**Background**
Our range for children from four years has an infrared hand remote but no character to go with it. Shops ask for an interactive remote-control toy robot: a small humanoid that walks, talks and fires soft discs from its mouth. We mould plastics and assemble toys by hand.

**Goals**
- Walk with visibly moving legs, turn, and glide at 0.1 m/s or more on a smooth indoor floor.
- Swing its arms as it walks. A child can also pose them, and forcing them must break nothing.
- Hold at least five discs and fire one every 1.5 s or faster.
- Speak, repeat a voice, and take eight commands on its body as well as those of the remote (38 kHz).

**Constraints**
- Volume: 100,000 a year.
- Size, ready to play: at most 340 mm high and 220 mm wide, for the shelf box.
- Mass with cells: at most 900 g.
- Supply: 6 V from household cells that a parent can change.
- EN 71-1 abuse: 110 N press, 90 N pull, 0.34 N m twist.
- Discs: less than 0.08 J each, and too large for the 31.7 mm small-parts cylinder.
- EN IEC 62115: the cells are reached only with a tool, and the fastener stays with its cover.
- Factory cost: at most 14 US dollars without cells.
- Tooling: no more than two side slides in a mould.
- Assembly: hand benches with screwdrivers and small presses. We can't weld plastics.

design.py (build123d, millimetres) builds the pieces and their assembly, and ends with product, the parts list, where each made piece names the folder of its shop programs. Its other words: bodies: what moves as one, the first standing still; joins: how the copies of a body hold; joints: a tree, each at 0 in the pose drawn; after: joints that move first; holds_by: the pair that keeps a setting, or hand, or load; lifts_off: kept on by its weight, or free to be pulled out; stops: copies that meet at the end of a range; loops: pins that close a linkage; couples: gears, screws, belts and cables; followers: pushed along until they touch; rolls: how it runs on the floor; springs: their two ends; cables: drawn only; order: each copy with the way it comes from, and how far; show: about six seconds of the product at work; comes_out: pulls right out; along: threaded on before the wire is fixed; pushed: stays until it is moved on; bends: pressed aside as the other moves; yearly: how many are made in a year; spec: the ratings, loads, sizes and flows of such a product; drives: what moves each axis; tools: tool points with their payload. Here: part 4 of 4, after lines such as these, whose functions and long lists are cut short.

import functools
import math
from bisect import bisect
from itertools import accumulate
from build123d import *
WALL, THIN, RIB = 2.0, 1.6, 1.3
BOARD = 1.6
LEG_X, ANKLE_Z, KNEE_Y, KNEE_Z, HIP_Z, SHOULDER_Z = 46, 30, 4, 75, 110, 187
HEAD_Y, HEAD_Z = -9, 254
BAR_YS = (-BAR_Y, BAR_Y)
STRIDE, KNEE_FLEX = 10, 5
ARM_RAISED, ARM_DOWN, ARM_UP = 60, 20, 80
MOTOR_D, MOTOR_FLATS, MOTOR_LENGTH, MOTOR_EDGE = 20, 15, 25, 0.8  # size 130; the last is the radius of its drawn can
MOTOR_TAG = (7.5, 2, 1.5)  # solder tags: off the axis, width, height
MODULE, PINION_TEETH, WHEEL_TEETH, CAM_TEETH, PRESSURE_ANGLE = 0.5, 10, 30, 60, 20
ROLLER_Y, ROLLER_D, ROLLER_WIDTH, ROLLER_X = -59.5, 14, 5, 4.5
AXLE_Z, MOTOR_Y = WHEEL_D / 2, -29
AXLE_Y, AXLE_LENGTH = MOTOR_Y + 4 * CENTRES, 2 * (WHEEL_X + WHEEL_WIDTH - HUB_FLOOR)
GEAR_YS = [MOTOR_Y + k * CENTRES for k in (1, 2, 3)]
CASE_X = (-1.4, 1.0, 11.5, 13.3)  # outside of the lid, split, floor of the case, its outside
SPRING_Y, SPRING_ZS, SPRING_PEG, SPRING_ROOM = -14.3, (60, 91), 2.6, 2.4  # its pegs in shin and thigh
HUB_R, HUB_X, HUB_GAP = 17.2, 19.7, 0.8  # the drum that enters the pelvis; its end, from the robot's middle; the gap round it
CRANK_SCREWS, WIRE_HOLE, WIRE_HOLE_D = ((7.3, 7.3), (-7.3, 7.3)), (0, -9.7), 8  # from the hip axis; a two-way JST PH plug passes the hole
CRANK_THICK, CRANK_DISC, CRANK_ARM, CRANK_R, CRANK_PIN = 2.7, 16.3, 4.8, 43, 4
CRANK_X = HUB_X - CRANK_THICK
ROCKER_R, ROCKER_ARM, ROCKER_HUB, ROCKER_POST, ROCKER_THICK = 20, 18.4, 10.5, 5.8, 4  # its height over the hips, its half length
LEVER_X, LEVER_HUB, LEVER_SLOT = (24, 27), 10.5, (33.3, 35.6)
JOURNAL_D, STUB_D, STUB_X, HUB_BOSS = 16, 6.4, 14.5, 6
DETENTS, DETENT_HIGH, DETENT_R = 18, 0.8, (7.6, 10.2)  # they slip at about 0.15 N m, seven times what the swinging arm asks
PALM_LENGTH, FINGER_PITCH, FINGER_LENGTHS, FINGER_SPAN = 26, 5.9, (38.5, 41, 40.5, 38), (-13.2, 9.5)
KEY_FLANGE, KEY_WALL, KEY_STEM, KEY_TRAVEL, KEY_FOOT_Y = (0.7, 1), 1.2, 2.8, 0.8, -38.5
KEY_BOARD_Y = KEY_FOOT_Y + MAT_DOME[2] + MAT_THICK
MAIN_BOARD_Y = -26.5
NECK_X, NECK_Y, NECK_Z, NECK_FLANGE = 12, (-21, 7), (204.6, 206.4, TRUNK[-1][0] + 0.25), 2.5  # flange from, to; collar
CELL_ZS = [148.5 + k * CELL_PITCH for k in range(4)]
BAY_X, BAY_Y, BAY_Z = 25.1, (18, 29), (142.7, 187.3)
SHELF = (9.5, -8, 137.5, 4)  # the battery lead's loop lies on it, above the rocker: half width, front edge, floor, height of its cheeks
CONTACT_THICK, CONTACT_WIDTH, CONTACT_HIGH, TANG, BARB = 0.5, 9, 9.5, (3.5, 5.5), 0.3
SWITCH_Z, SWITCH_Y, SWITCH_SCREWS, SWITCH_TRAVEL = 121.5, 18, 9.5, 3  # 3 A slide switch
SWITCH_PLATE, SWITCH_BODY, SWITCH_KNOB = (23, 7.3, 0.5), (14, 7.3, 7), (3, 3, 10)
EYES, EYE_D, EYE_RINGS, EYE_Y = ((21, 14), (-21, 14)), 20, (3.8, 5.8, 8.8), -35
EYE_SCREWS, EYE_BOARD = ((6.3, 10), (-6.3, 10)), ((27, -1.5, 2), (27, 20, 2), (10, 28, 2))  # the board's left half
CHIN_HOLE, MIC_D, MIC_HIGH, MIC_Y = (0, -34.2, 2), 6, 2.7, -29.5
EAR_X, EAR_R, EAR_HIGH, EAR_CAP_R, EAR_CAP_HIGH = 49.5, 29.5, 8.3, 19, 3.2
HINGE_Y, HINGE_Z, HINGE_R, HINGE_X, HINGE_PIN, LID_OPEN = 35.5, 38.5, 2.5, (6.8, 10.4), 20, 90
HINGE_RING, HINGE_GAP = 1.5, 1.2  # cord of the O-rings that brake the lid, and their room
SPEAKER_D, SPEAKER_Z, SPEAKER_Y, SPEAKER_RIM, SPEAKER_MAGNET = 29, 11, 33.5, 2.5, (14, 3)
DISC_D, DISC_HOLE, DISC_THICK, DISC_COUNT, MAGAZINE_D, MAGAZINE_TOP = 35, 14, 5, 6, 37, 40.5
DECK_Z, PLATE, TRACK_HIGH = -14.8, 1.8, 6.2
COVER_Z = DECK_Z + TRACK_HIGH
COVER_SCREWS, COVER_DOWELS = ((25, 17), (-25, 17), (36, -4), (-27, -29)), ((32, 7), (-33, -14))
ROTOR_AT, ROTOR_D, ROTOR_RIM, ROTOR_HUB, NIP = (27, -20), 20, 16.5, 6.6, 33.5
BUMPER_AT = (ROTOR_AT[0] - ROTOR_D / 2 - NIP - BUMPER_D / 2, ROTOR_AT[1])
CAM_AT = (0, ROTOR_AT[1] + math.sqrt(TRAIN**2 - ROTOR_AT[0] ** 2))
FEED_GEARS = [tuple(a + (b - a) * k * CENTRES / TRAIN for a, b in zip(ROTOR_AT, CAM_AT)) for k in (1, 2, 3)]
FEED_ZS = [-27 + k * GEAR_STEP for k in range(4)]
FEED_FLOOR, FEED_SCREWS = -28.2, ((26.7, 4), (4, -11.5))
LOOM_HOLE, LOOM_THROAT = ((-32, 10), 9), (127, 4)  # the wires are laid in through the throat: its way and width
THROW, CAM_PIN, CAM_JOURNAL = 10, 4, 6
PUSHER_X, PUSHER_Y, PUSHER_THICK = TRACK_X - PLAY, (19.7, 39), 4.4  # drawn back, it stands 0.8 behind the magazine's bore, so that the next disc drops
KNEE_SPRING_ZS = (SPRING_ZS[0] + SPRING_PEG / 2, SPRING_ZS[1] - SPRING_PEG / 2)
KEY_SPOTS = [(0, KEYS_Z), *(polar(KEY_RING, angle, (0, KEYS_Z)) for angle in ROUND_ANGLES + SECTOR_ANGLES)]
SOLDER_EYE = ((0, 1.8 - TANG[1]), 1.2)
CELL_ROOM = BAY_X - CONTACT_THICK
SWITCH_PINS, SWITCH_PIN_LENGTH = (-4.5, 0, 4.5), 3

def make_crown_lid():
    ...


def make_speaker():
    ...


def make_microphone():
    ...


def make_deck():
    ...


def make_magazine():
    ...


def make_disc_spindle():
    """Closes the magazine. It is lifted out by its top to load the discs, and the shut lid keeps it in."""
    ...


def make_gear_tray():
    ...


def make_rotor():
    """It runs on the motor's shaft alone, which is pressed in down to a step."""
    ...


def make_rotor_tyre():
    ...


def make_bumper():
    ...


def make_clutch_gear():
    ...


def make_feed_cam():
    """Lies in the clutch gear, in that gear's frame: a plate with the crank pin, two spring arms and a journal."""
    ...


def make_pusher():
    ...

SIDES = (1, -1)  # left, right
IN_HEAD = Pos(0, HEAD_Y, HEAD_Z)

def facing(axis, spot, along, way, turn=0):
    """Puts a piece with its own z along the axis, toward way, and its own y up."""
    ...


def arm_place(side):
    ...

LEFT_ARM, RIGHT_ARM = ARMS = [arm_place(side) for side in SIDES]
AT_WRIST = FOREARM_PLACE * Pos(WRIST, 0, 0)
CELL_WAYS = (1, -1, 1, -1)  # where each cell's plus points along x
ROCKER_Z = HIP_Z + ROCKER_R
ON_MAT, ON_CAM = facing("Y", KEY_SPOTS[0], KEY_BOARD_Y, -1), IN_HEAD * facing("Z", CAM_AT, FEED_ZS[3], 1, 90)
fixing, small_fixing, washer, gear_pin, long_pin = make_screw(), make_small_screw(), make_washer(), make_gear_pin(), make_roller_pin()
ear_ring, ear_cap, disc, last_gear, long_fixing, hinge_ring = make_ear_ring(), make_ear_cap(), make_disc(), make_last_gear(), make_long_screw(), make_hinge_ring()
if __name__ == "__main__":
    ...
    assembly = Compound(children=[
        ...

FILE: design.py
        *[IN_HEAD * facing("Y", spot, EYE_Y + BOARD, 1) * long_fixing for spot in EYE_SCREWS],  # Eye screw
        IN_HEAD * make_crown_lid(),  # Crown lid-1
        IN_HEAD * facing("X", (HINGE_Y, HINGE_Z), HINGE_PIN / 2, -1) * long_pin,  # Hinge pin-1
        *[IN_HEAD * facing("X", (HINGE_Y, HINGE_Z), side * (HINGE_X[0] - HINGE_GAP / 2), side) * hinge_ring for side in SIDES],  # Hinge ring
        *[IN_HEAD * facing("X", (0, 0), side * EAR_X, side) * ear_ring for side in SIDES],  # Ear ring
        *[IN_HEAD * facing("X", (0, 0), side * EAR_X, side) * ear_cap for side in SIDES],  # Ear cap
        IN_HEAD * facing("Y", (0, SPEAKER_Z), SPEAKER_Y, 1) * make_speaker(),  # Speaker-1
        IN_HEAD * facing("Y", CHIN_HOLE[:2], MIC_Y + MIC_HIGH, -1) * make_microphone(),  # Microphone-1
        IN_HEAD * make_deck(),  # Deck-1
        IN_HEAD * make_magazine(),  # Magazine-1
        IN_HEAD * make_disc_spindle(),  # Disc spindle-1
        *[IN_HEAD * Pos(*spot, COVER_Z + PLATE) * fixing for spot in COVER_SCREWS],  # Magazine screw
        IN_HEAD * make_gear_tray(),  # Gear tray-1
        *[IN_HEAD * facing("Z", spot, FEED_FLOOR - PLATE, -1) * fixing for spot in FEED_SCREWS],  # Tray screw
        IN_HEAD * Pos(*ROTOR_AT) * make_rotor(),  # Rotor-1
        IN_HEAD * Pos(*ROTOR_AT) * make_rotor_tyre(),  # Rotor tyre-1
        IN_HEAD * Pos(*BUMPER_AT, DECK_Z) * make_bumper(),  # Bumper-1
        ON_CAM * make_clutch_gear(),  # Clutch gear-1
        ON_CAM * make_feed_cam(),  # Feed cam-1
        IN_HEAD * Pos(0, 0, DECK_Z) * make_pusher(),  # Pusher-1
        *[IN_HEAD * Pos(0, 0, DECK_Z + k * DISC_THICK) * disc for k in range(DISC_COUNT)],  # Disc
    ])

# ================================================================ wiring
WIRE_D, WIRE_PITCH, BATTERY_WIRE_D = 0.9, 1.05, 1.3  # 28 AWG stranded, PVC; 24 AWG
JST_PITCH, PLUG_HIGH, PAD_PITCH = {"XH": 2.5, "PH": 2, "ZH": 1.5}, 6, 3.6  # by series; wire pads
# The main board's sockets: middle (x, z), number of ways and JST series. Way 1 lies toward +x.
# Battery, launcher, microphone and speaker each have a plug that fits nowhere else. The foot motors share one kind, and the two lamp boards one with the same pin-out.
SOCKETS = {"battery": ((0, 142), 2, "XH"), "left motor": ((12, 142), 2, "PH"), "right motor": ((-12, 142), 2, "PH"), "keys": ((18, 186), 4, "PH"), "microphone": ((7.5, 186), 3, "ZH"),
           "eyes": ((-3, 186), 4, "PH"), "speaker": ((-13, 186), 2, "ZH"), "launcher": ((-20.5, 186), 3, "PH")}
KEY_PADS, EYE_PADS = (0, 194.8), (-14, 1.2)
SPEAKER_TAGS, MIC_PADS = [(x, SPEAKER_Z - 10) for x in (-2, -5.5)], [(x, CHIN_HOLE[1]) for x in (1, -1)]
COLOURS = ("red", "black", "yellow", "blue")


def row(middle, count, pitch):
    return [(middle[0] + pitch * ((count - 1) / 2 - k), middle[1]) for k in range(count)]


def ways_of(name):
    middle, count, series = SOCKETS[name]
    return row(middle, count, JST_PITCH[series])


def socket(name, way, *lead_in):
    """The end of a wire in one way of a socket, after its last points."""
    x, z = ways_of(name)[way]
    top = MAIN_BOARD_Y + BOARD
    return [*lead_in, (x, top + PLUG_HIGH + 2.5, z, (0, -1, 0)), (x, top, z, (0, -1, 0))]


def wire(colour, *runs, diameter=WIRE_D):
    """runs: a body, then its points; a point's fourth entry is the way the wire heads there."""
    points = [(body, p) for body, *spots in runs for p in spots]
    places = [Vector(p[:3]) for _, p in points]
    heading = lambda k: ((places[k] - places[k - 1]).normalized() + (places[k + 1] - places[k]).normalized()).normalized()
    tidy = lambda vector: [round(v, 2) for v in vector]
    return {"d": diameter, "finish": f"{colour} plastic", "through": [[body, tidy(places[k]), tidy(Vector(p[3]).normalized() if p[3:] else heading(k))] for k, (body, p) in enumerate(points)]}


def leg_wire(side, way):
    """From a foot motor's tag up the shin, through knee and hip drum, and round the pelvis block."""
    hand, x, apart = ("left" if side > 0 else "right"), side * LEG_X, (way - 0.5) * WIRE_PITCH
    tag = (x + CASE_X[0] - MOTOR_LENGTH - MOTOR_TAG[2] / 2, MOTOR_Y + (2 * way - 1) * MOTOR_TAG[0], AXLE_Z + MOTOR_TAG[1] / 2, (0, 0, 1))
    over_motor = [(tag[0], tag[1] + 2.5, 19.2), (x - 21, -29, 21.3), (x - 15.5, -20.5, 23.5)] if way == 0 else [(tag[0] + 0.3, tag[1] + 0.5, 18), (x - 21, -20, 21), (x - 15.5, -17, 24)]
    hole = (WIRE_HOLE[0] + apart, HIP_Z + WIRE_HOLE[1])
    plug = ways_of(f"{hand} motor")[way]
    return wire(COLOURS[way], (f"{hand} foot", tag, *over_motor),
                (f"{hand} shin", (x - 13, -11 + apart, 39), (x - 3 - 3 * side, apart - 1, 52), (x - 4.5 * side, -5 + apart, 63), (x - 4 * side, -6.5 + apart, 73, (0, 0, 1))),
                (f"{hand} thigh", (x - 4.5 * side, -7 + apart, 83), (x - 6 * side, -6.5 + apart, 93), (x - 13 * side, hole[0] - 1, hole[1] - 0.5), (side * (HUB_X + 3), *hole, (-side, 0, 0)), (side * (CRANK_X + 1.2), *hole, (-side, 0, 0))),
                ("trunk", *socket(f"{hand} motor", way, (side * 14, -6, 100.5 + apart), (side * 15.2, -15, 101.5 + apart), (side * 15.2, -20 - apart, 108), (side * 15.2, -19 - apart, 126), (plug[0], -12.5, 135), (plug[0], -11.8, 139.5))))


def head_wire(colour, name, way, lane, *start):
    """From a part in the head down the neck to its socket; lane: its place in the loom."""
    shift = (lane % 4 - 1.5) * 1.25, (lane // 4 - 0.5) * 1.4
    (hole_x, hole_y), x = LOOM_HOLE[0], ways_of(name)[way][0]
    through_deck = [(hole_x - shift[0], hole_y + shift[1], z, (0, 0, -1)) for z in (COVER_Z + PLATE, DECK_Z - PLATE)] + [(-19 - shift[0], 3 + shift[1], -25.5 - shift[0])] if lane < 8 else []
    neck = (-3 - shift[0], shift[1] * 1.5 - 2, -42, (0, 0, -1))
    down = [(p[0], HEAD_Y + p[1], HEAD_Z + p[2], *p[3:]) for p in (*start, *through_deck, neck)]
    return wire(colour, ("trunk", *socket(name, way, *down, (neck[0], HEAD_Y + neck[1], NECK_Z[0], (0, 0, -1)), (x, -11.5, 190))))


def battery_wires():
    """Both wires to the socket have a loop of over 80, so that the plug goes in with the back lying beside the front."""
    eye, pins = (-CELL_ROOM - CONTACT_THICK / 2, BAY_Y[0] + SOLDER_EYE[0][1]), SWITCH_Y - SWITCH_BODY[2] - SWITCH_PIN_LENGTH / 2
    pin = lambda k, way: (SWITCH_PINS[k], pins, SWITCH_Z + 0.75, (0, 0, way))
    past_shelf = SHELF[0] + RIB + 2
    loop = lambda x: ((x, 9, 160, (0, 0, 1)), (x, 9, 180, (0, 0, 1)), (x, 2.5, 186.5, (0, -1, 0)), (x, -4, 180, (0, 0, -1)), (x, -4, 150, (0, 0, -1)), (x, -11, 142.5))
    runs = (("red", [(*eye, CELL_ZS[-1], (1, 0, 0)), (-17, 14, 178), (-past_shelf, 13, 165), (-past_shelf - 0.5, 10.5, 138), (-7, 10, 131.5), pin(1, -1)]),
            ("red", socket("battery", 0, pin(2, 1), (8, 10, 129.5), (past_shelf, 10.5, 136), (past_shelf - 1, 10, 144), *loop(1))),
            ("black", socket("battery", 1, (*eye, CELL_ZS[0], (1, 0, 0)), (-17, 13, 148), (-8, 8, 150), *loop(-1))))
    return [wire(colour, ("trunk", *points), diameter=BATTERY_WIRE_D) for colour, points in runs]


def key_wire(way):
    (x, z), plug = row(KEY_PADS, 4, PAD_PITCH)[way], ways_of("keys")[way]
    return wire(COLOURS[way], ("trunk", *socket("keys", way, (x, KEY_BOARD_Y + BOARD, z, (0, 1, 0)), (x + 3, -24, z + 0.5), (plug[0] - 2, -13.5, z - 0.5), (plug[0], -11.3, 189))))


def launcher_wire(way):
    x, top = ROTOR_AT[0] + (1 - 2 * way) * MOTOR_TAG[0], COVER_Z + PLATE + MOTOR_LENGTH + MOTOR_TAG[2]
    round_magazine = [(x - 4, -21.5, top + 5), (15 - 3 * way, -24 - way, 26 - way)][way:] + [(-8, -24, 21 - 1.5 * way), (-24, -10, 12 - 1.5 * way), (-31 - way, 4, 4)]
    return head_wire(COLOURS[way], "launcher", way, 2 + way, (x, ROTOR_AT[1], top, (0, 0, 1)), *round_magazine)


def cables():
    return [*(leg_wire(side, way) for side in SIDES for way in (0, 1)), *battery_wires(), *(key_wire(way) for way in range(4)), *(launcher_wire(way) for way in (0, 1)),
            *(head_wire(COLOURS[way], "eyes", way, (0, 1, 4, 5)[way], (x, EYE_Y + BOARD, z, (0, 1, 0)), (x - 4, -22, z), (-25 - 1.2 * way, -6, 4)) for way, (x, z) in enumerate(row(EYE_PADS, 4, PAD_PITCH))),
            *(head_wire(COLOURS[way], "speaker", way, 6 + way, (x, SPEAKER_Y - SPEAKER_RIM, z, (0, -1, 0)), (x - 6, 24.5, z), (-25, 17 + way, 3)) for way, (x, z) in enumerate(SPEAKER_TAGS)),
            *(head_wire(COLOURS[way], "microphone", way, 8 + way, (x, MIC_Y + MIC_HIGH, z, (0, 1, 0)), (x, -12, z - 1)) for way, (x, z) in enumerate(MIC_PADS))]


# ================================================================ product
WHITE, BLACK, BLUE, GLOW, ORANGE, NATURAL, GREY = "white plastic", "black plastic", "#123ea8 plastic", "#1e6cff plastic", "#f26a12 plastic", "#f1eddc plastic", "grey plastic"
HANDS = {1: "Left", -1: "Right"}
X, Y, Z = [1, 0, 0], [0, 1, 0], [0, 0, 1]
UP, DOWN, FRONT, BACK = Z, [0, 0, -1], [0, -1, 0], Y
SHOT = 120
PIN_STEEL = "bolt steel 23MnB4"  # hardened to class 10.9
MOTOR = "brushed DC motor, size 130, 6 V 1 W, knurled shaft"  # 11,500 rpm free; 0.8 A and 3.6 mN m stalled
SWITCH = "slide switch, single pole, screws 19 apart, 30 V 3 A"


def made(material, finish, *names):
    return {name: {"folder": name.lower().replace(" ", "_"), "material": material, "finish": finish} for name in names}


def bought(title, *names, **more):
    return {name: {"bought": title, **more} for name in names}


def handed(*names):
    return [f"{hand} {name}" for hand in HANDS.values() for name in names]


def copies(name, count, first=1):
    return [f"{name}-{k}" for k in range(first, first + count)]


def own(side, name, count=1):
    """The copies of a piece that belong to the left or the right side."""
    return copies(name, count, 1 if side > 0 else count + 1)


def put(names, way=None, travel=20):
    return {"put": names if isinstance(names, list) else [names], **({"from": list(way), "travel": travel} if way else {})}


def group(name, *steps):
    return {"group": name, "steps": list(steps)}


def hinge(name, on, at, axis=X, moves=None, **more):
    return {"name": name, "type": "hinge", "on": on, "moves": moves or name, "at": list(at), "axis": axis, **more}


def in_head(x, y, z):
    return [x, HEAD_Y + y, HEAD_Z + z]


def washered(number, way):
    return put(f"Washer-{number}", way, 10), put(f"Washer screw-{number}", way, 10)


def train(joints, wheels, pinions, counts):
    """Couples from the slow end of a spur train back to its motor."""
    return [{"follows": fast, "drive": slow, "ratio": -count / PINION_TEETH, "between": [pinion, wheel]} for slow, fast, wheel, pinion, count in zip(joints, joints[1:], wheels, pinions, counts)]


def side_of(side):
    """Bodies, joins, joints and steps of one leg and one arm."""
    hand, x, out, inward = HANDS[side], side * LEG_X, [side, 0, 0], [-side, 0, 0]
    name = lambda word: f"{hand.lower()} {word}"
    one = lambda piece: own(side, piece)[0]
    piece = lambda word: f"{hand} {word}-1"
    gears, gear_joints = [*own(side, "Compound gear", 2), one("Last gear")], [name(f"gear {k}") for k in (1, 2, 3)]
    bars, bar_lines, knee_spring = own(side, "Leg bar", 2), list(zip(("front bar", "rear bar"), BAR_YS)), one("Knee spring")
    wheels, tyres, rollers = own(side, "Wheel", 2), own(side, "Tyre", 2), own(side, "Roller", 2)
    arm_out, spring_washer = list(Plane(arm_place(side)).z_dir * side), 2 + (side < 0)
    arm_in, set_at = [-v for v in arm_out], ARM_RAISED * (side > 0)
    arm_stops = sorted(side * (set_at - end) for end in (-ARM_DOWN, ARM_UP))
    straight = {"left knee": 0, "right knee": 0}
    crank_pin, rocker_ball = [side * LEVER_X[0], 0, HIP_Z + CRANK_R], [side * ROCKER_ARM, 0, ROCKER_Z]
    return {
        "bodies": {
            name("thigh"): [piece("outer thigh"), piece("inner thigh"), piece("thigh cap"), one("Hip crank"), one("Knee pin"), *own(side, "Thigh screw", 2), *own(side, "Crank screw", 2)],
            name("shin"): [piece("outer shin"), piece("inner shin"), one("Ankle pin"), knee_spring, *own(side, "Shin screw", 2)],
            name("foot"): [piece("sole"), *map(one, ("Foot band", "Instep", "Roller pin", "Gear case", "Gear case lid", "Motor case")), *own(side, "Bar pin", 2), *own(side, "Band screw", 2), *own(side, "Instep screw", 2),
                           *own(side, "Case screw", 3), *own(side, "Tab screw", 3), *own(side, "Gear pin", 3)],
            name("front bar"): bars[:1], name("rear bar"): bars[1:],
            name("wheels"): [one("Axle"), one("Axle gear"), *wheels, *tyres],
            name("motor"): [one("Motor armature"), one("Motor pinion")],
            **{joint: [gear] for joint, gear in zip(gear_joints, gears)},
            **{name(f"roller {k}"): [roller] for k, roller in enumerate(rollers, 1)},
            name("lever"): [one("Swing lever")],
            name("arm"): [piece("outer arm"), piece("inner arm"), piece("fist"), one("Shoulder hub"), one("Shoulder spring"), one("Arm washer"), one("Hub screw"), *own(side, "Arm screw", 2),
                          f"Washer-{spring_washer}", f"Washer screw-{spring_washer}"]},
        "joins": [[one("Motor pinion"), one("Motor armature"), "press"], [one("Axle gear"), one("Axle"), "press"], *([wheel, one("Axle"), "press"] for wheel in wheels),
                  *([tyre, wheel, "press"] for tyre, wheel in zip(tyres, wheels)), [one("Roller pin"), piece("sole"), "press"], [piece("thigh cap"), piece("outer thigh"), "glue"],
                  [one("Hip clip"), "Hip rod-1", "clamp"]],
        # A foot hangs on its two bars. Thigh and shin cover them and follow the foot by the ankle pin; the knee's spring holds the thigh's foot on the shin.
        "joints": [
            hinge(name("hip"), "trunk", (x, 0, HIP_Z), moves=name("thigh"), range=[-STRIDE, STRIDE], holds_by="load", after=straight),
            hinge(name("knee"), name("thigh"), (x, KNEE_Y, KNEE_Z), moves=name("shin"), range=[0, KNEE_FLEX], after={**{k: v for k, v in straight.items() if k != name("knee")}, name("hip"): 0}),
            *(hinge(name(bar), "trunk", (x, y, HIP_Z), holds_by="load") for bar, y in bar_lines),
            {"name": name("ankle"), "type": "turn-slide", "on": name("shin"), "moves": name("foot"), "at": [x, 0, ANKLE_Z], "axis": Z, "about": X, "holds_by": "load"},
            hinge(name("wheels"), name("foot"), (x, AXLE_Y, AXLE_Z)),
            *(hinge(joint, name("foot"), (x, y, AXLE_Z)) for joint, y in zip((name("motor"), *gear_joints), (MOTOR_Y, *GEAR_YS))),
            *(hinge(name(f"roller {k}"), name("foot"), (x, ROLLER_Y, ROLLER_D / 2)) for k in (1, 2)),
            hinge(name("swing"), "trunk", (side * LEVER_X[0], 0, SHOULDER_Z), moves=name("lever")),
            {"name": name("shoulder"), "type": "turn-slide", "on": name("lever"), "moves": name("arm"), "at": [side * LEVER_X[1], 0, SHOULDER_Z], "axis": out,
             "range": {"turn": arm_stops, "slide": [0, DETENT_HIGH]}, "holds_by": [one("Swing lever"), one("Shoulder hub")]}],
        "followers": [{"joint": name("shoulder.slide"), "between": [one("Shoulder hub"), one("Swing lever")], "toward": -1}],
        "springs": [{"copy": one("Shoulder spring"), "from": [name("arm"), [side * STUB_X, 0, SHOULDER_Z]], "to": [name("lever"), [side * LEVER_X[0], 0, SHOULDER_Z]]},
                    {"copy": knee_spring, "from": [name("shin"), [x, SPRING_Y, KNEE_SPRING_ZS[0]]], "to": [name("thigh"), [x, SPRING_Y, KNEE_SPRING_ZS[1]]]}],
        "stops": [{"joint": name("hip"), "at": end, "between": [one("Hip crank"), "Bar rod-1"]} for end in (-STRIDE, STRIDE)]
        + [{"joint": name("shoulder.turn"), "at": end, "between": [one("Shoulder hub"), one("Swing lever")]} for end in arm_stops]
        + [{"joint": name("knee"), "at": 0, "between": [piece("outer thigh"), piece("outer shin")]}],
        "loops": [*({"between": [name(bar), name("foot")], "at": [x, y, ANKLE_Z], "axis": X} for bar, y in bar_lines),
                  {"between": [name("lever"), name("thigh")], "type": "slot", "at": crank_pin, "axis": X, "along": Z},
                  {"between": [name("thigh"), "rocker"], "type": "slot", "at": rocker_ball, "axis": X, "along": [-side * ROCKER_R, 0, ROCKER_ARM]}],
        "couples": train([name("wheels"), *gear_joints[::-1], name("motor")], [one("Axle gear"), *gears[::-1]], [*gears[::-1], one("Motor pinion")], [WHEEL_TEETH] * 4),
        # 81:1 at 66%: 95 rpm and 0.12 m/s at the rated torque, 0.16 m/s on a bare floor
        "drives": [{"joint": name("wheels"), "by": [one("Motor case"), one("Motor armature")], "rated": 0.04, "peak": 0.14, "speed": 570}],
        "order": [
            group(name("motor lid"), put(one("Gear case lid")), put([one("Motor case"), one("Motor armature")], [-1, 0, 0], 30), put(one("Motor pinion"), X, 12)),
            group(name("axle"), put(one("Axle")), put(one("Axle gear"), X, 15)),
            *(group(name(f"wheel {k}"), put(wheel), put(tyre, [way, 0, 0], 8)) for k, wheel, tyre, way in zip((1, 2), wheels, tyres, SIDES)),
            group(name("drive"), put(one("Gear case")), put([*own(side, "Gear pin", 3), *own(side, "Bar pin", 2)], [-1, 0, 0], 15), put("@" + name("axle"), [-1, 0, 0], 30), *(put(gear, [-1, 0, 0], 15) for gear in gears[::-1]),
                  put(bars, [-1, 0, 0], 10), put("@" + name("motor lid"), [-1, 0, 0], 30), put(own(side, "Case screw", 3), [-1, 0, 0], 10),
                  *(put("@" + name(f"wheel {k}"), [way, 0, 0], 8) for k, way in zip((1, 2), SIDES))),
            group(name("leg"), put(piece("sole")), put(rollers, UP), put(one("Roller pin"), inward, 35), put("@" + name("drive"), UP, 25), put(own(side, "Tab screw", 3), UP, 10),
                  put(one("Foot band"), UP, 115), put(own(side, "Band screw", 2), DOWN), put(one("Ankle pin"), out, 45), put(piece("outer shin"), out, 40), put(one("Knee pin"), out, 30),
                  put(piece("outer thigh"), out, 25), put(knee_spring, inward, 15), put(piece("inner shin"), inward, 40), put(own(side, "Shin screw", 2), inward, 25),
                  {"put": [one("Instep")], "path": [[0, -1.5, 10], [0, -40, 10]]}, put(own(side, "Instep screw", 2), DOWN, 25),
                  put(piece("inner thigh"), inward, 25), put(own(side, "Thigh screw", 2), inward, 35), put(one("Hip crank"), inward, 20), put(own(side, "Crank screw", 2), inward, 10)),
            group(name("arm"), put(one("Shoulder hub")), put(piece("inner arm"), out, 10), put(one("Arm washer"), out, 10), put(one("Hub screw"), out, 12), put(piece("fist"), arm_out, 40), put(piece("outer arm"), arm_out, 40),
                  put(own(side, "Arm screw", 2), arm_in, 18), put(one("Swing lever"), inward, 15), put(one("Shoulder spring"), inward, 12), *washered(spring_washer, inward))],
        "hips": [put("@" + name("leg"), out, 55), put(one("Hip clip"), out, 10), put(piece("thigh cap"), out, 10)],
        # An arm is hooked on its crank pin, and swung about it into the front half of its bearing
        "shoulders": [{"put": ["@" + name("arm")], "turn": {"at": crank_pin, "axis": X, "angle": -30}, "path": [[5 * side, 0, 0], [0, 130, 0]]}]}


BOTH = [side_of(side) for side in SIDES]
both = lambda key: [item for one in BOTH for item in one[key]]
FEED_JOINTS, FEED_COPIES = [f"feed gear {k}" for k in (1, 2, 3)], [*copies("Compound gear", 2, 5), "Last gear-3"]
KEY_COPIES = ["Centre key-1", *copies("Round key", 3), *copies("Sector key", 4)]
CONTACTS, DISCS = [*copies("End contact", 2), *copies("Bridge contact", 3)], copies("Disc", DISC_COUNT)
SPRUNG_CONTACTS = list(zip(copies("Cell spring", 4), (CONTACTS[0], *CONTACTS[2:])))
ROD_COPIES, PILLS = ["Hip rod-1", *copies("Bar rod", 2)], copies("Key pill", len(KEY_COPIES))
KEY_JOINTS = [f"key {k}" for k in range(1, len(KEY_COPIES) + 1)]

product = {
    "name": "Disc-firing remote-control toy robot",
    "yearly": 100000,
    "pieces": {
        **made("ABS", WHITE, "Trunk front", "Trunk rear", "Battery door", "Head front", "Head rear", "Ear cap", "Instep", *handed("sole", "outer shin", "inner shin", "outer thigh", "inner thigh", "outer arm", "inner arm")),
        **made("ABS", BLACK, "Front belt", "Rear belt", "Foot band", "Deck", "Magazine", "Disc spindle", *handed("thigh cap", "fist")),
        **made("ABS", BLUE, "Ear ring"),
        **made("ABS", ORANGE, "Centre key", "Round key", "Sector key"),
        **made("ABS", GREY, "Pelvis block"),
        **made("PA6-GF30", GREY, "Rocker"),
        **made("structural steel S355", "zinc steel", "Leg bar"),
        **made("PA6", NATURAL, "Rotor"),
        **made("PC", BLUE, "Crown lid"),
        **made("PC", BLACK, "Visor"),  # a black that passes infrared
        **made("PC", GLOW, "Eyes", "Chest arc"),  # translucent
        **made("acetal (POM)", WHITE, "Shoulder hub"),
        **made("acetal (POM)", NATURAL, "Gear case", "Gear case lid", "Gear tray", "Compound gear", "Last gear", "Motor pinion", "Axle gear", "Wheel", "Roller", "Hip crank", "Swing lever", "Clutch gear", "Feed cam", "Pusher"),
        **made("TPE", "black rubber", "Tyre", "Bumper"),
        **made("TPU", "black rubber", "Rotor tyre"),  # 85 Shore A: its stretch grips with five times what full speed lifts off
        **made("silicone", "grey rubber", "Key mat"),
        **made("FR4", "green plastic", "Main board", "Key board", "Eye board"),
        **made("spring steel", "nickel", "End contact", "Bridge contact", "Cell spring"),
        **made("spring steel", "steel", "Shoulder spring", "Knee spring"),
        **made(PIN_STEEL, "nickel", "Axle", "Hip rod", "Bar rod", "Roller pin"),
        "Hinge pin": {"folder": "roller_pin", "material": PIN_STEEL, "finish": "nickel"},
        "Disc": {"folder": "disc", "material": "foam", "finish": "#e03a2c plastic"},
        **bought("TAPPING 2.6x8", *(f"{word} screw" for word in ("Trunk", "Washer", "Crank", "Thigh", "Shin", "Band", "Instep", "Case", "Tab", "Arm", "Head", "Magazine", "Tray"))),
        **bought("TAPPING 2.6x10", "Eye screw", "Hub screw"),
        **bought("ISO7045 M2.5x10", "Door screw"), **bought("INSERT M2.5x4", "Door insert"),
        **bought("nylon retaining washer for M2.5, 5 x 0.5", "Door retainer", material="PA6", finish=NATURAL, grams=0.01),
        **bought("push-on retaining clip for a 4 mm shaft, 8.6 across", "Hip clip", material="spring steel", finish="blackened steel", grams=0.1),
        **bought("mudguard washer 3.2 x 15 x 1.5", "Arm washer", material="mild steel S235", finish="zinc steel", grams=2),
        **bought("conductive carbon pill for keypads, 3 x 0.5", "Key pill", material="silicone", finish="black rubber", grams=0.004),
        **bought("ORING 2x1.5", "Hinge ring"),
        **bought("TAPPING 2.2x6.5", "Key board screw", "Main board screw", "Switch screw", "Visor screw"),
        **bought("ISO2338 2x10", "Gear pin"), **bought("ISO2338 3x10", "Bar pin"), **bought("ISO2338 3x30", "Knee pin"), **bought("ISO2338 3x40", "Ankle pin"),
        **bought("large washer ISO 7093, M3", "Washer", material="mild steel S235", finish="zinc steel", grams=0.35),
        **bought("CELL AAA", "Cell"),
        **bought(MOTOR, "Motor case", finish="zinc steel", material="steel DC01", grams=11),
        **bought(MOTOR, "Motor armature", finish="steel", material="steel C45", grams=6),
        **bought(SWITCH, "Switch body", finish="zinc steel", material="steel DC01", grams=1.9),
        **bought(SWITCH, "Switch slider", finish=BLACK, material="PA6", grams=0.1),
        **bought("loudspeaker 29 mm, 8 ohm 0.5 W", "Speaker", finish="zinc steel", material="steel DC01", grams=6),
        **bought("electret microphone capsule 6 x 2.7", "Microphone", finish="aluminium", material="aluminium 5052-H32", grams=0.2)},
    "bodies": {
        "trunk": ["Trunk front-1"], **BOTH[0]["bodies"], **BOTH[1]["bodies"], "rocker": ["Rocker-1"],
        "rotor": ["Motor armature-3", "Rotor-1", "Rotor tyre-1"], **{joint: [gear] for joint, gear in zip(FEED_JOINTS, FEED_COPIES)}, "feed cam": ["Feed cam-1", "Clutch gear-1", "Washer-9", "Washer screw-9"], "pusher": ["Pusher-1"],
        "lid": ["Crown lid-1"], "spindle": ["Disc spindle-1"], "switch": ["Switch slider-1"], "disc": DISCS[:1], "stack": DISCS[1:], **{joint: [key] for joint, key in zip(KEY_JOINTS, KEY_COPIES)}},
    "joins": [
        *both("joins"), *([rod, "Pelvis block-1", "press"] for rod in ROD_COPIES),
        ["Door insert-1", "Trunk rear-1", "press"], ["Door retainer-1", "Door screw-1", "press"], *(["Key mat-1", pill, "overmould"] for pill in PILLS),
        ["Chest arc-1", "Trunk front-1", "glue"], ["Front belt-1", "Trunk front-1", "glue"], ["Rear belt-1", "Trunk rear-1", "glue"], ["Microphone-1", "Head front-1", "glue"],
        *([contact, "Trunk rear-1", "snap"] for contact in CONTACTS), *([spring, contact, "solder"] for spring, contact in SPRUNG_CONTACTS),
        ["Rotor-1", "Motor armature-3", "press"], ["Rotor tyre-1", "Rotor-1", "press"], ["Bumper-1", "Deck-1", "press"], ["Hinge pin-1", "Head rear-1", "press"],
        *([upper, lower, "rests"] for lower, upper in zip(DISCS[1:], DISCS[2:]))],
    "joints": [
        *both("joints"), hinge("rocker", "trunk", (0, 0, ROCKER_Z), Z),
        hinge("feed cam", "trunk", in_head(*CAM_AT, DECK_Z), Z), *(hinge(joint, "trunk", in_head(*spot, z), Z) for joint, spot, z in zip(FEED_JOINTS, FEED_GEARS, FEED_ZS)),
        hinge("rotor", "trunk", in_head(*ROTOR_AT, DECK_Z), Z),
        {"name": "pusher", "type": "slide", "on": "trunk", "moves": "pusher", "at": in_head(0, PUSHER_Y[0], DECK_Z), "axis": FRONT, "range": [0, 2 * THROW]},
        {"name": "disc", "type": "slide", "on": "trunk", "moves": "disc", "at": in_head(0, 0, DECK_Z), "axis": FRONT, "range": [0, SHOT], "comes_out": True, "lifts_off": True},
        {"name": "stack", "type": "slide", "on": "trunk", "moves": "stack", "at": in_head(0, 0, COVER_Z), "axis": DOWN, "range": [0, DISC_THICK], "after": {"disc": SHOT}, "lifts_off": True},
        *({"name": joint, "type": "slide", "on": "trunk", "moves": joint, "at": [x, KEY_FOOT_Y, z], "axis": BACK, "range": [0, KEY_TRAVEL]} for joint, (x, z) in zip(KEY_JOINTS, KEY_SPOTS)),
        hinge("lid", "trunk", in_head(0, HINGE_Y, HINGE_Z), [-1, 0, 0], range=[0, LID_OPEN], holds_by=["Hinge ring-1", "Crown lid-1"]),
        {"name": "spindle", "type": "slide", "on": "trunk", "moves": "spindle", "at": in_head(0, 0, MAGAZINE_TOP), "axis": UP, "range": [0, 60], "after": {"lid": LID_OPEN}, "comes_out": True, "lifts_off": True},
        {"name": "switch", "type": "slide", "on": "trunk", "moves": "switch", "at": [0, SWITCH_Y, SWITCH_Z], "axis": [-1, 0, 0], "range": [0, SWITCH_TRAVEL], "holds_by": ["Switch body-1", "Switch slider-1"]}],
    "stops": [*both("stops"), {"joint": "lid", "at": LID_OPEN, "between": ["Crown lid-1", "Head rear-1"]}],
    # The pusher only brings the disc into the nip; from there the rotor's friction throws it
    "followers": [*both("followers"), {"joint": "disc", "between": [DISCS[0], "Pusher-1"], "pushed": True}, {"joint": "stack", "between": [DISCS[1], DISCS[0], "Pusher-1"], "toward": 1}],
    "springs": both("springs"),
    "bends": [["Key mat-1", key] for key in KEY_COPIES],
    "rolls": {"along": FRONT, "wheels": [[f"{hand.lower()} wheels", own(side, "Tyre", 2)[0]] for side, hand in HANDS.items()] + [[f"{hand.lower()} roller {k}", roller] for side, hand in HANDS.items() for k, roller in enumerate(own(side, "Roller", 2), 1)]},
    "loops": [*both("loops"), {"between": ["pusher", "feed cam"], "type": "slot", "at": in_head(0, CAM_AT[1] + THROW, DECK_Z + PUSHER_THICK / 2), "axis": Z, "along": X}],
    "couples": [*both("couples"), *train(["feed cam", *FEED_JOINTS[::-1], "rotor"], ["Clutch gear-1", *FEED_COPIES[::-1]], [*FEED_COPIES[::-1], "Rotor-1"], [CAM_TEETH] + [WHEEL_TEETH] * 3)],
    "drives": [*both("drives"), {"joint": "feed cam", "by": ["Motor case-3", "Motor armature-3"], "rated": 0.06, "peak": 0.12, "speed": 330}],
    "tools": [{"on": f"{hand} fist-1", "at": [round(v) for v in (arm * AT_WRIST * Pos(max(FINGER_LENGTHS), 0, 0)).position], "payload_kg": 0} for hand, arm in zip(HANDS.values(), ARMS)],  # closed fists
    # Rails: VBAT, 6 V from four AAA cells through 24 AWG wires, the 3 A slide switch, a reverse-guard MOSFET and a 1.1 A resettable fuse: 1 A with everything running, 2.7 A for the moment that all motors start.
    # 3.3 V, 0.1 A from the main board's regulator, for its own chips and for the eye and key boards.
    # Each motor has a resettable fuse of its own, which holds 0.35 A and trips at 0.7; all three return through a shunt, by which the controller sees a stall and switches off.
    # Foot motors: an H-bridge of four 4 A MOSFETs each on VBAT, two wires up each leg. Launcher motor: a MOSFET with a flyback diode on VBAT, two wires down the neck.
    # Speaker: a MOSFET and series resistor on VBAT; microphone: transistor stage; eye lamps and infrared receiver: eye board, four wires; all down the neck. Keys and chest lamps: key board, four wires.
    # There are no encoders or brakes: moves are timed, and the slide switch cuts everything.
    # Every lead is finished with its keyed JST plug and soldered to its part before that is fitted. A foot's lead is laid into the leg's open halves, and its plug passes the hip's drum.
    # The head's leads are laid into the open throats of magazine and deck, and into the split neck. Wires are glued down beside each soldered end. Plugs and glue aren't drawn
    "cables": cables(),

    "order": [
        *both("order"),
        group("legs", put("Pelvis block-1"), put(ROD_COPIES, X, 80), put("Rocker-1", UP, 10), *washered(1, UP), *both("hips")),
        group("rotor", put("Rotor-1"), put("Rotor tyre-1", UP, 8)),
        group("magazine", put("Magazine-1"), put(["Motor case-3", "Motor armature-3"], UP, 30), *washered(8, UP), put("@rotor", DOWN, 12)),
        group("launcher", put("Deck-1"), put(copies("Gear pin", 3, 7), DOWN, 12), put("Feed cam-1", DOWN, 15), put("Clutch gear-1", DOWN, 15), put("Pusher-1", UP, 10), put("Bumper-1", UP, 10), put("@magazine", UP, 25), put(copies("Magazine screw", 4), UP, 10),
              *(put(gear, DOWN, 15) for gear in FEED_COPIES[::-1]), put("Gear tray-1", DOWN, 15), put(copies("Tray screw", 2), DOWN, 10), *washered(9, DOWN)),
        group("face", put("Visor-1"), put("Eyes-1", BACK, 15), put("Eye board-1", BACK, 10), put(copies("Eye screw", 2), BACK, 10)),
        group("head front", put("Head front-1"), put("Microphone-1", BACK, 10), put("@face", FRONT, 30), put(copies("Visor screw", 2), BACK, 10)),
        *(group(f"ear {k}", put(f"Ear ring-{k}"), put(f"Ear cap-{k}", [side, 0, 0], 15), *washered(3 + k, [-side, 0, 0])) for k, side in enumerate(SIDES, 1)),
        group("head", put("Head rear-1"), put("Speaker-1", FRONT, 10), *washered(6, FRONT), *washered(7, FRONT),
              put(["@ear 1", "@ear 2"], FRONT, 35), put("@launcher", FRONT, 50), put("@head front", FRONT, 50), put(copies("Head screw", 4), BACK, 40),
              *(put(disc, UP, 70) for disc in DISCS), put("Disc spindle-1", UP, 60), put("Crown lid-1", UP, 15), put(copies("Hinge ring", 2), BACK, 10), put("Hinge pin-1", X, 35)),
        *(group(f"contact {k}", put(contact), put(spring, [way, 0, 0], 8)) for k, ((spring, contact), way) in enumerate(zip(SPRUNG_CONTACTS, CELL_WAYS), 1)),
        group("back", put("Trunk rear-1"), put("Rear belt-1", BACK, 30), put("Door insert-1", BACK, 10), put(["Switch body-1", "Switch slider-1"], FRONT, 15), put(copies("Switch screw", 2), FRONT, 10),
              put(CONTACTS[1], BACK, 20), *(put(f"@contact {k}", BACK, 20) for k in range(1, len(SPRUNG_CONTACTS) + 1))),
        group("door", put("Battery door-1"), put("Door retainer-1", FRONT, 8)),
        group("mat", put("Key mat-1"), put(PILLS, BACK, 5)),
        put("Trunk front-1"), put(["Chest arc-1", "Front belt-1"], FRONT, 45), put(KEY_COPIES, BACK, 20), put("@mat", BACK, 10), put("Key board-1", BACK, 10), put(copies("Key board screw", 3), BACK, 10),
        put("Main board-1", BACK, 30), put(copies("Main board screw", 3), BACK, 10), put("@legs", BACK, 120), *both("shoulders"), put("@head", BACK, 60), put("@back", BACK, 50), put(copies("Trunk screw", 5), BACK, 45),
        put(copies("Cell", 4), BACK, 15), {"put": ["@door"], "path": [[0, 0, -3], [0, 10, 0]]}, put("Door screw-1", BACK, 12)],
    "show": [{"light": True, "seconds": 0.4},
             *({"move": {"left hip": hip, "left knee": 0, "right knee": 0, "roll": roll}, "seconds": 0.7} for hip, roll in ((-STRIDE, 20), (STRIDE, 60), (-STRIDE, 100), (STRIDE, 140), (0, 160))),
             {"move": {"feed cam": 180}, "seconds": 0.7, "steady": True}, {"move": {"feed cam": 360, "disc": SHOT}, "seconds": 0.7, "steady": True}, {"move": {"lid": LID_OPEN}, "seconds": 0.8}],
    "spec": {"size": [190, None, 305], "grams": 720, "volts": 6,
             "work": [{"drive": "feed cam", "by": "motor", "out": "pusher", "travel": 2 * THROW, "newtons": 2, "rated": 60}],
             # The abuse that a toy must bear (EN 71-1): a press, a pull and a twist
             "loads": [{"on": "Head front-1", "newtons": 110, "way": DOWN}, {"on": "Left sole-1", "newtons": 90, "way": DOWN}, {"joint": "lid", "newton_metres": 0.34}]},
}
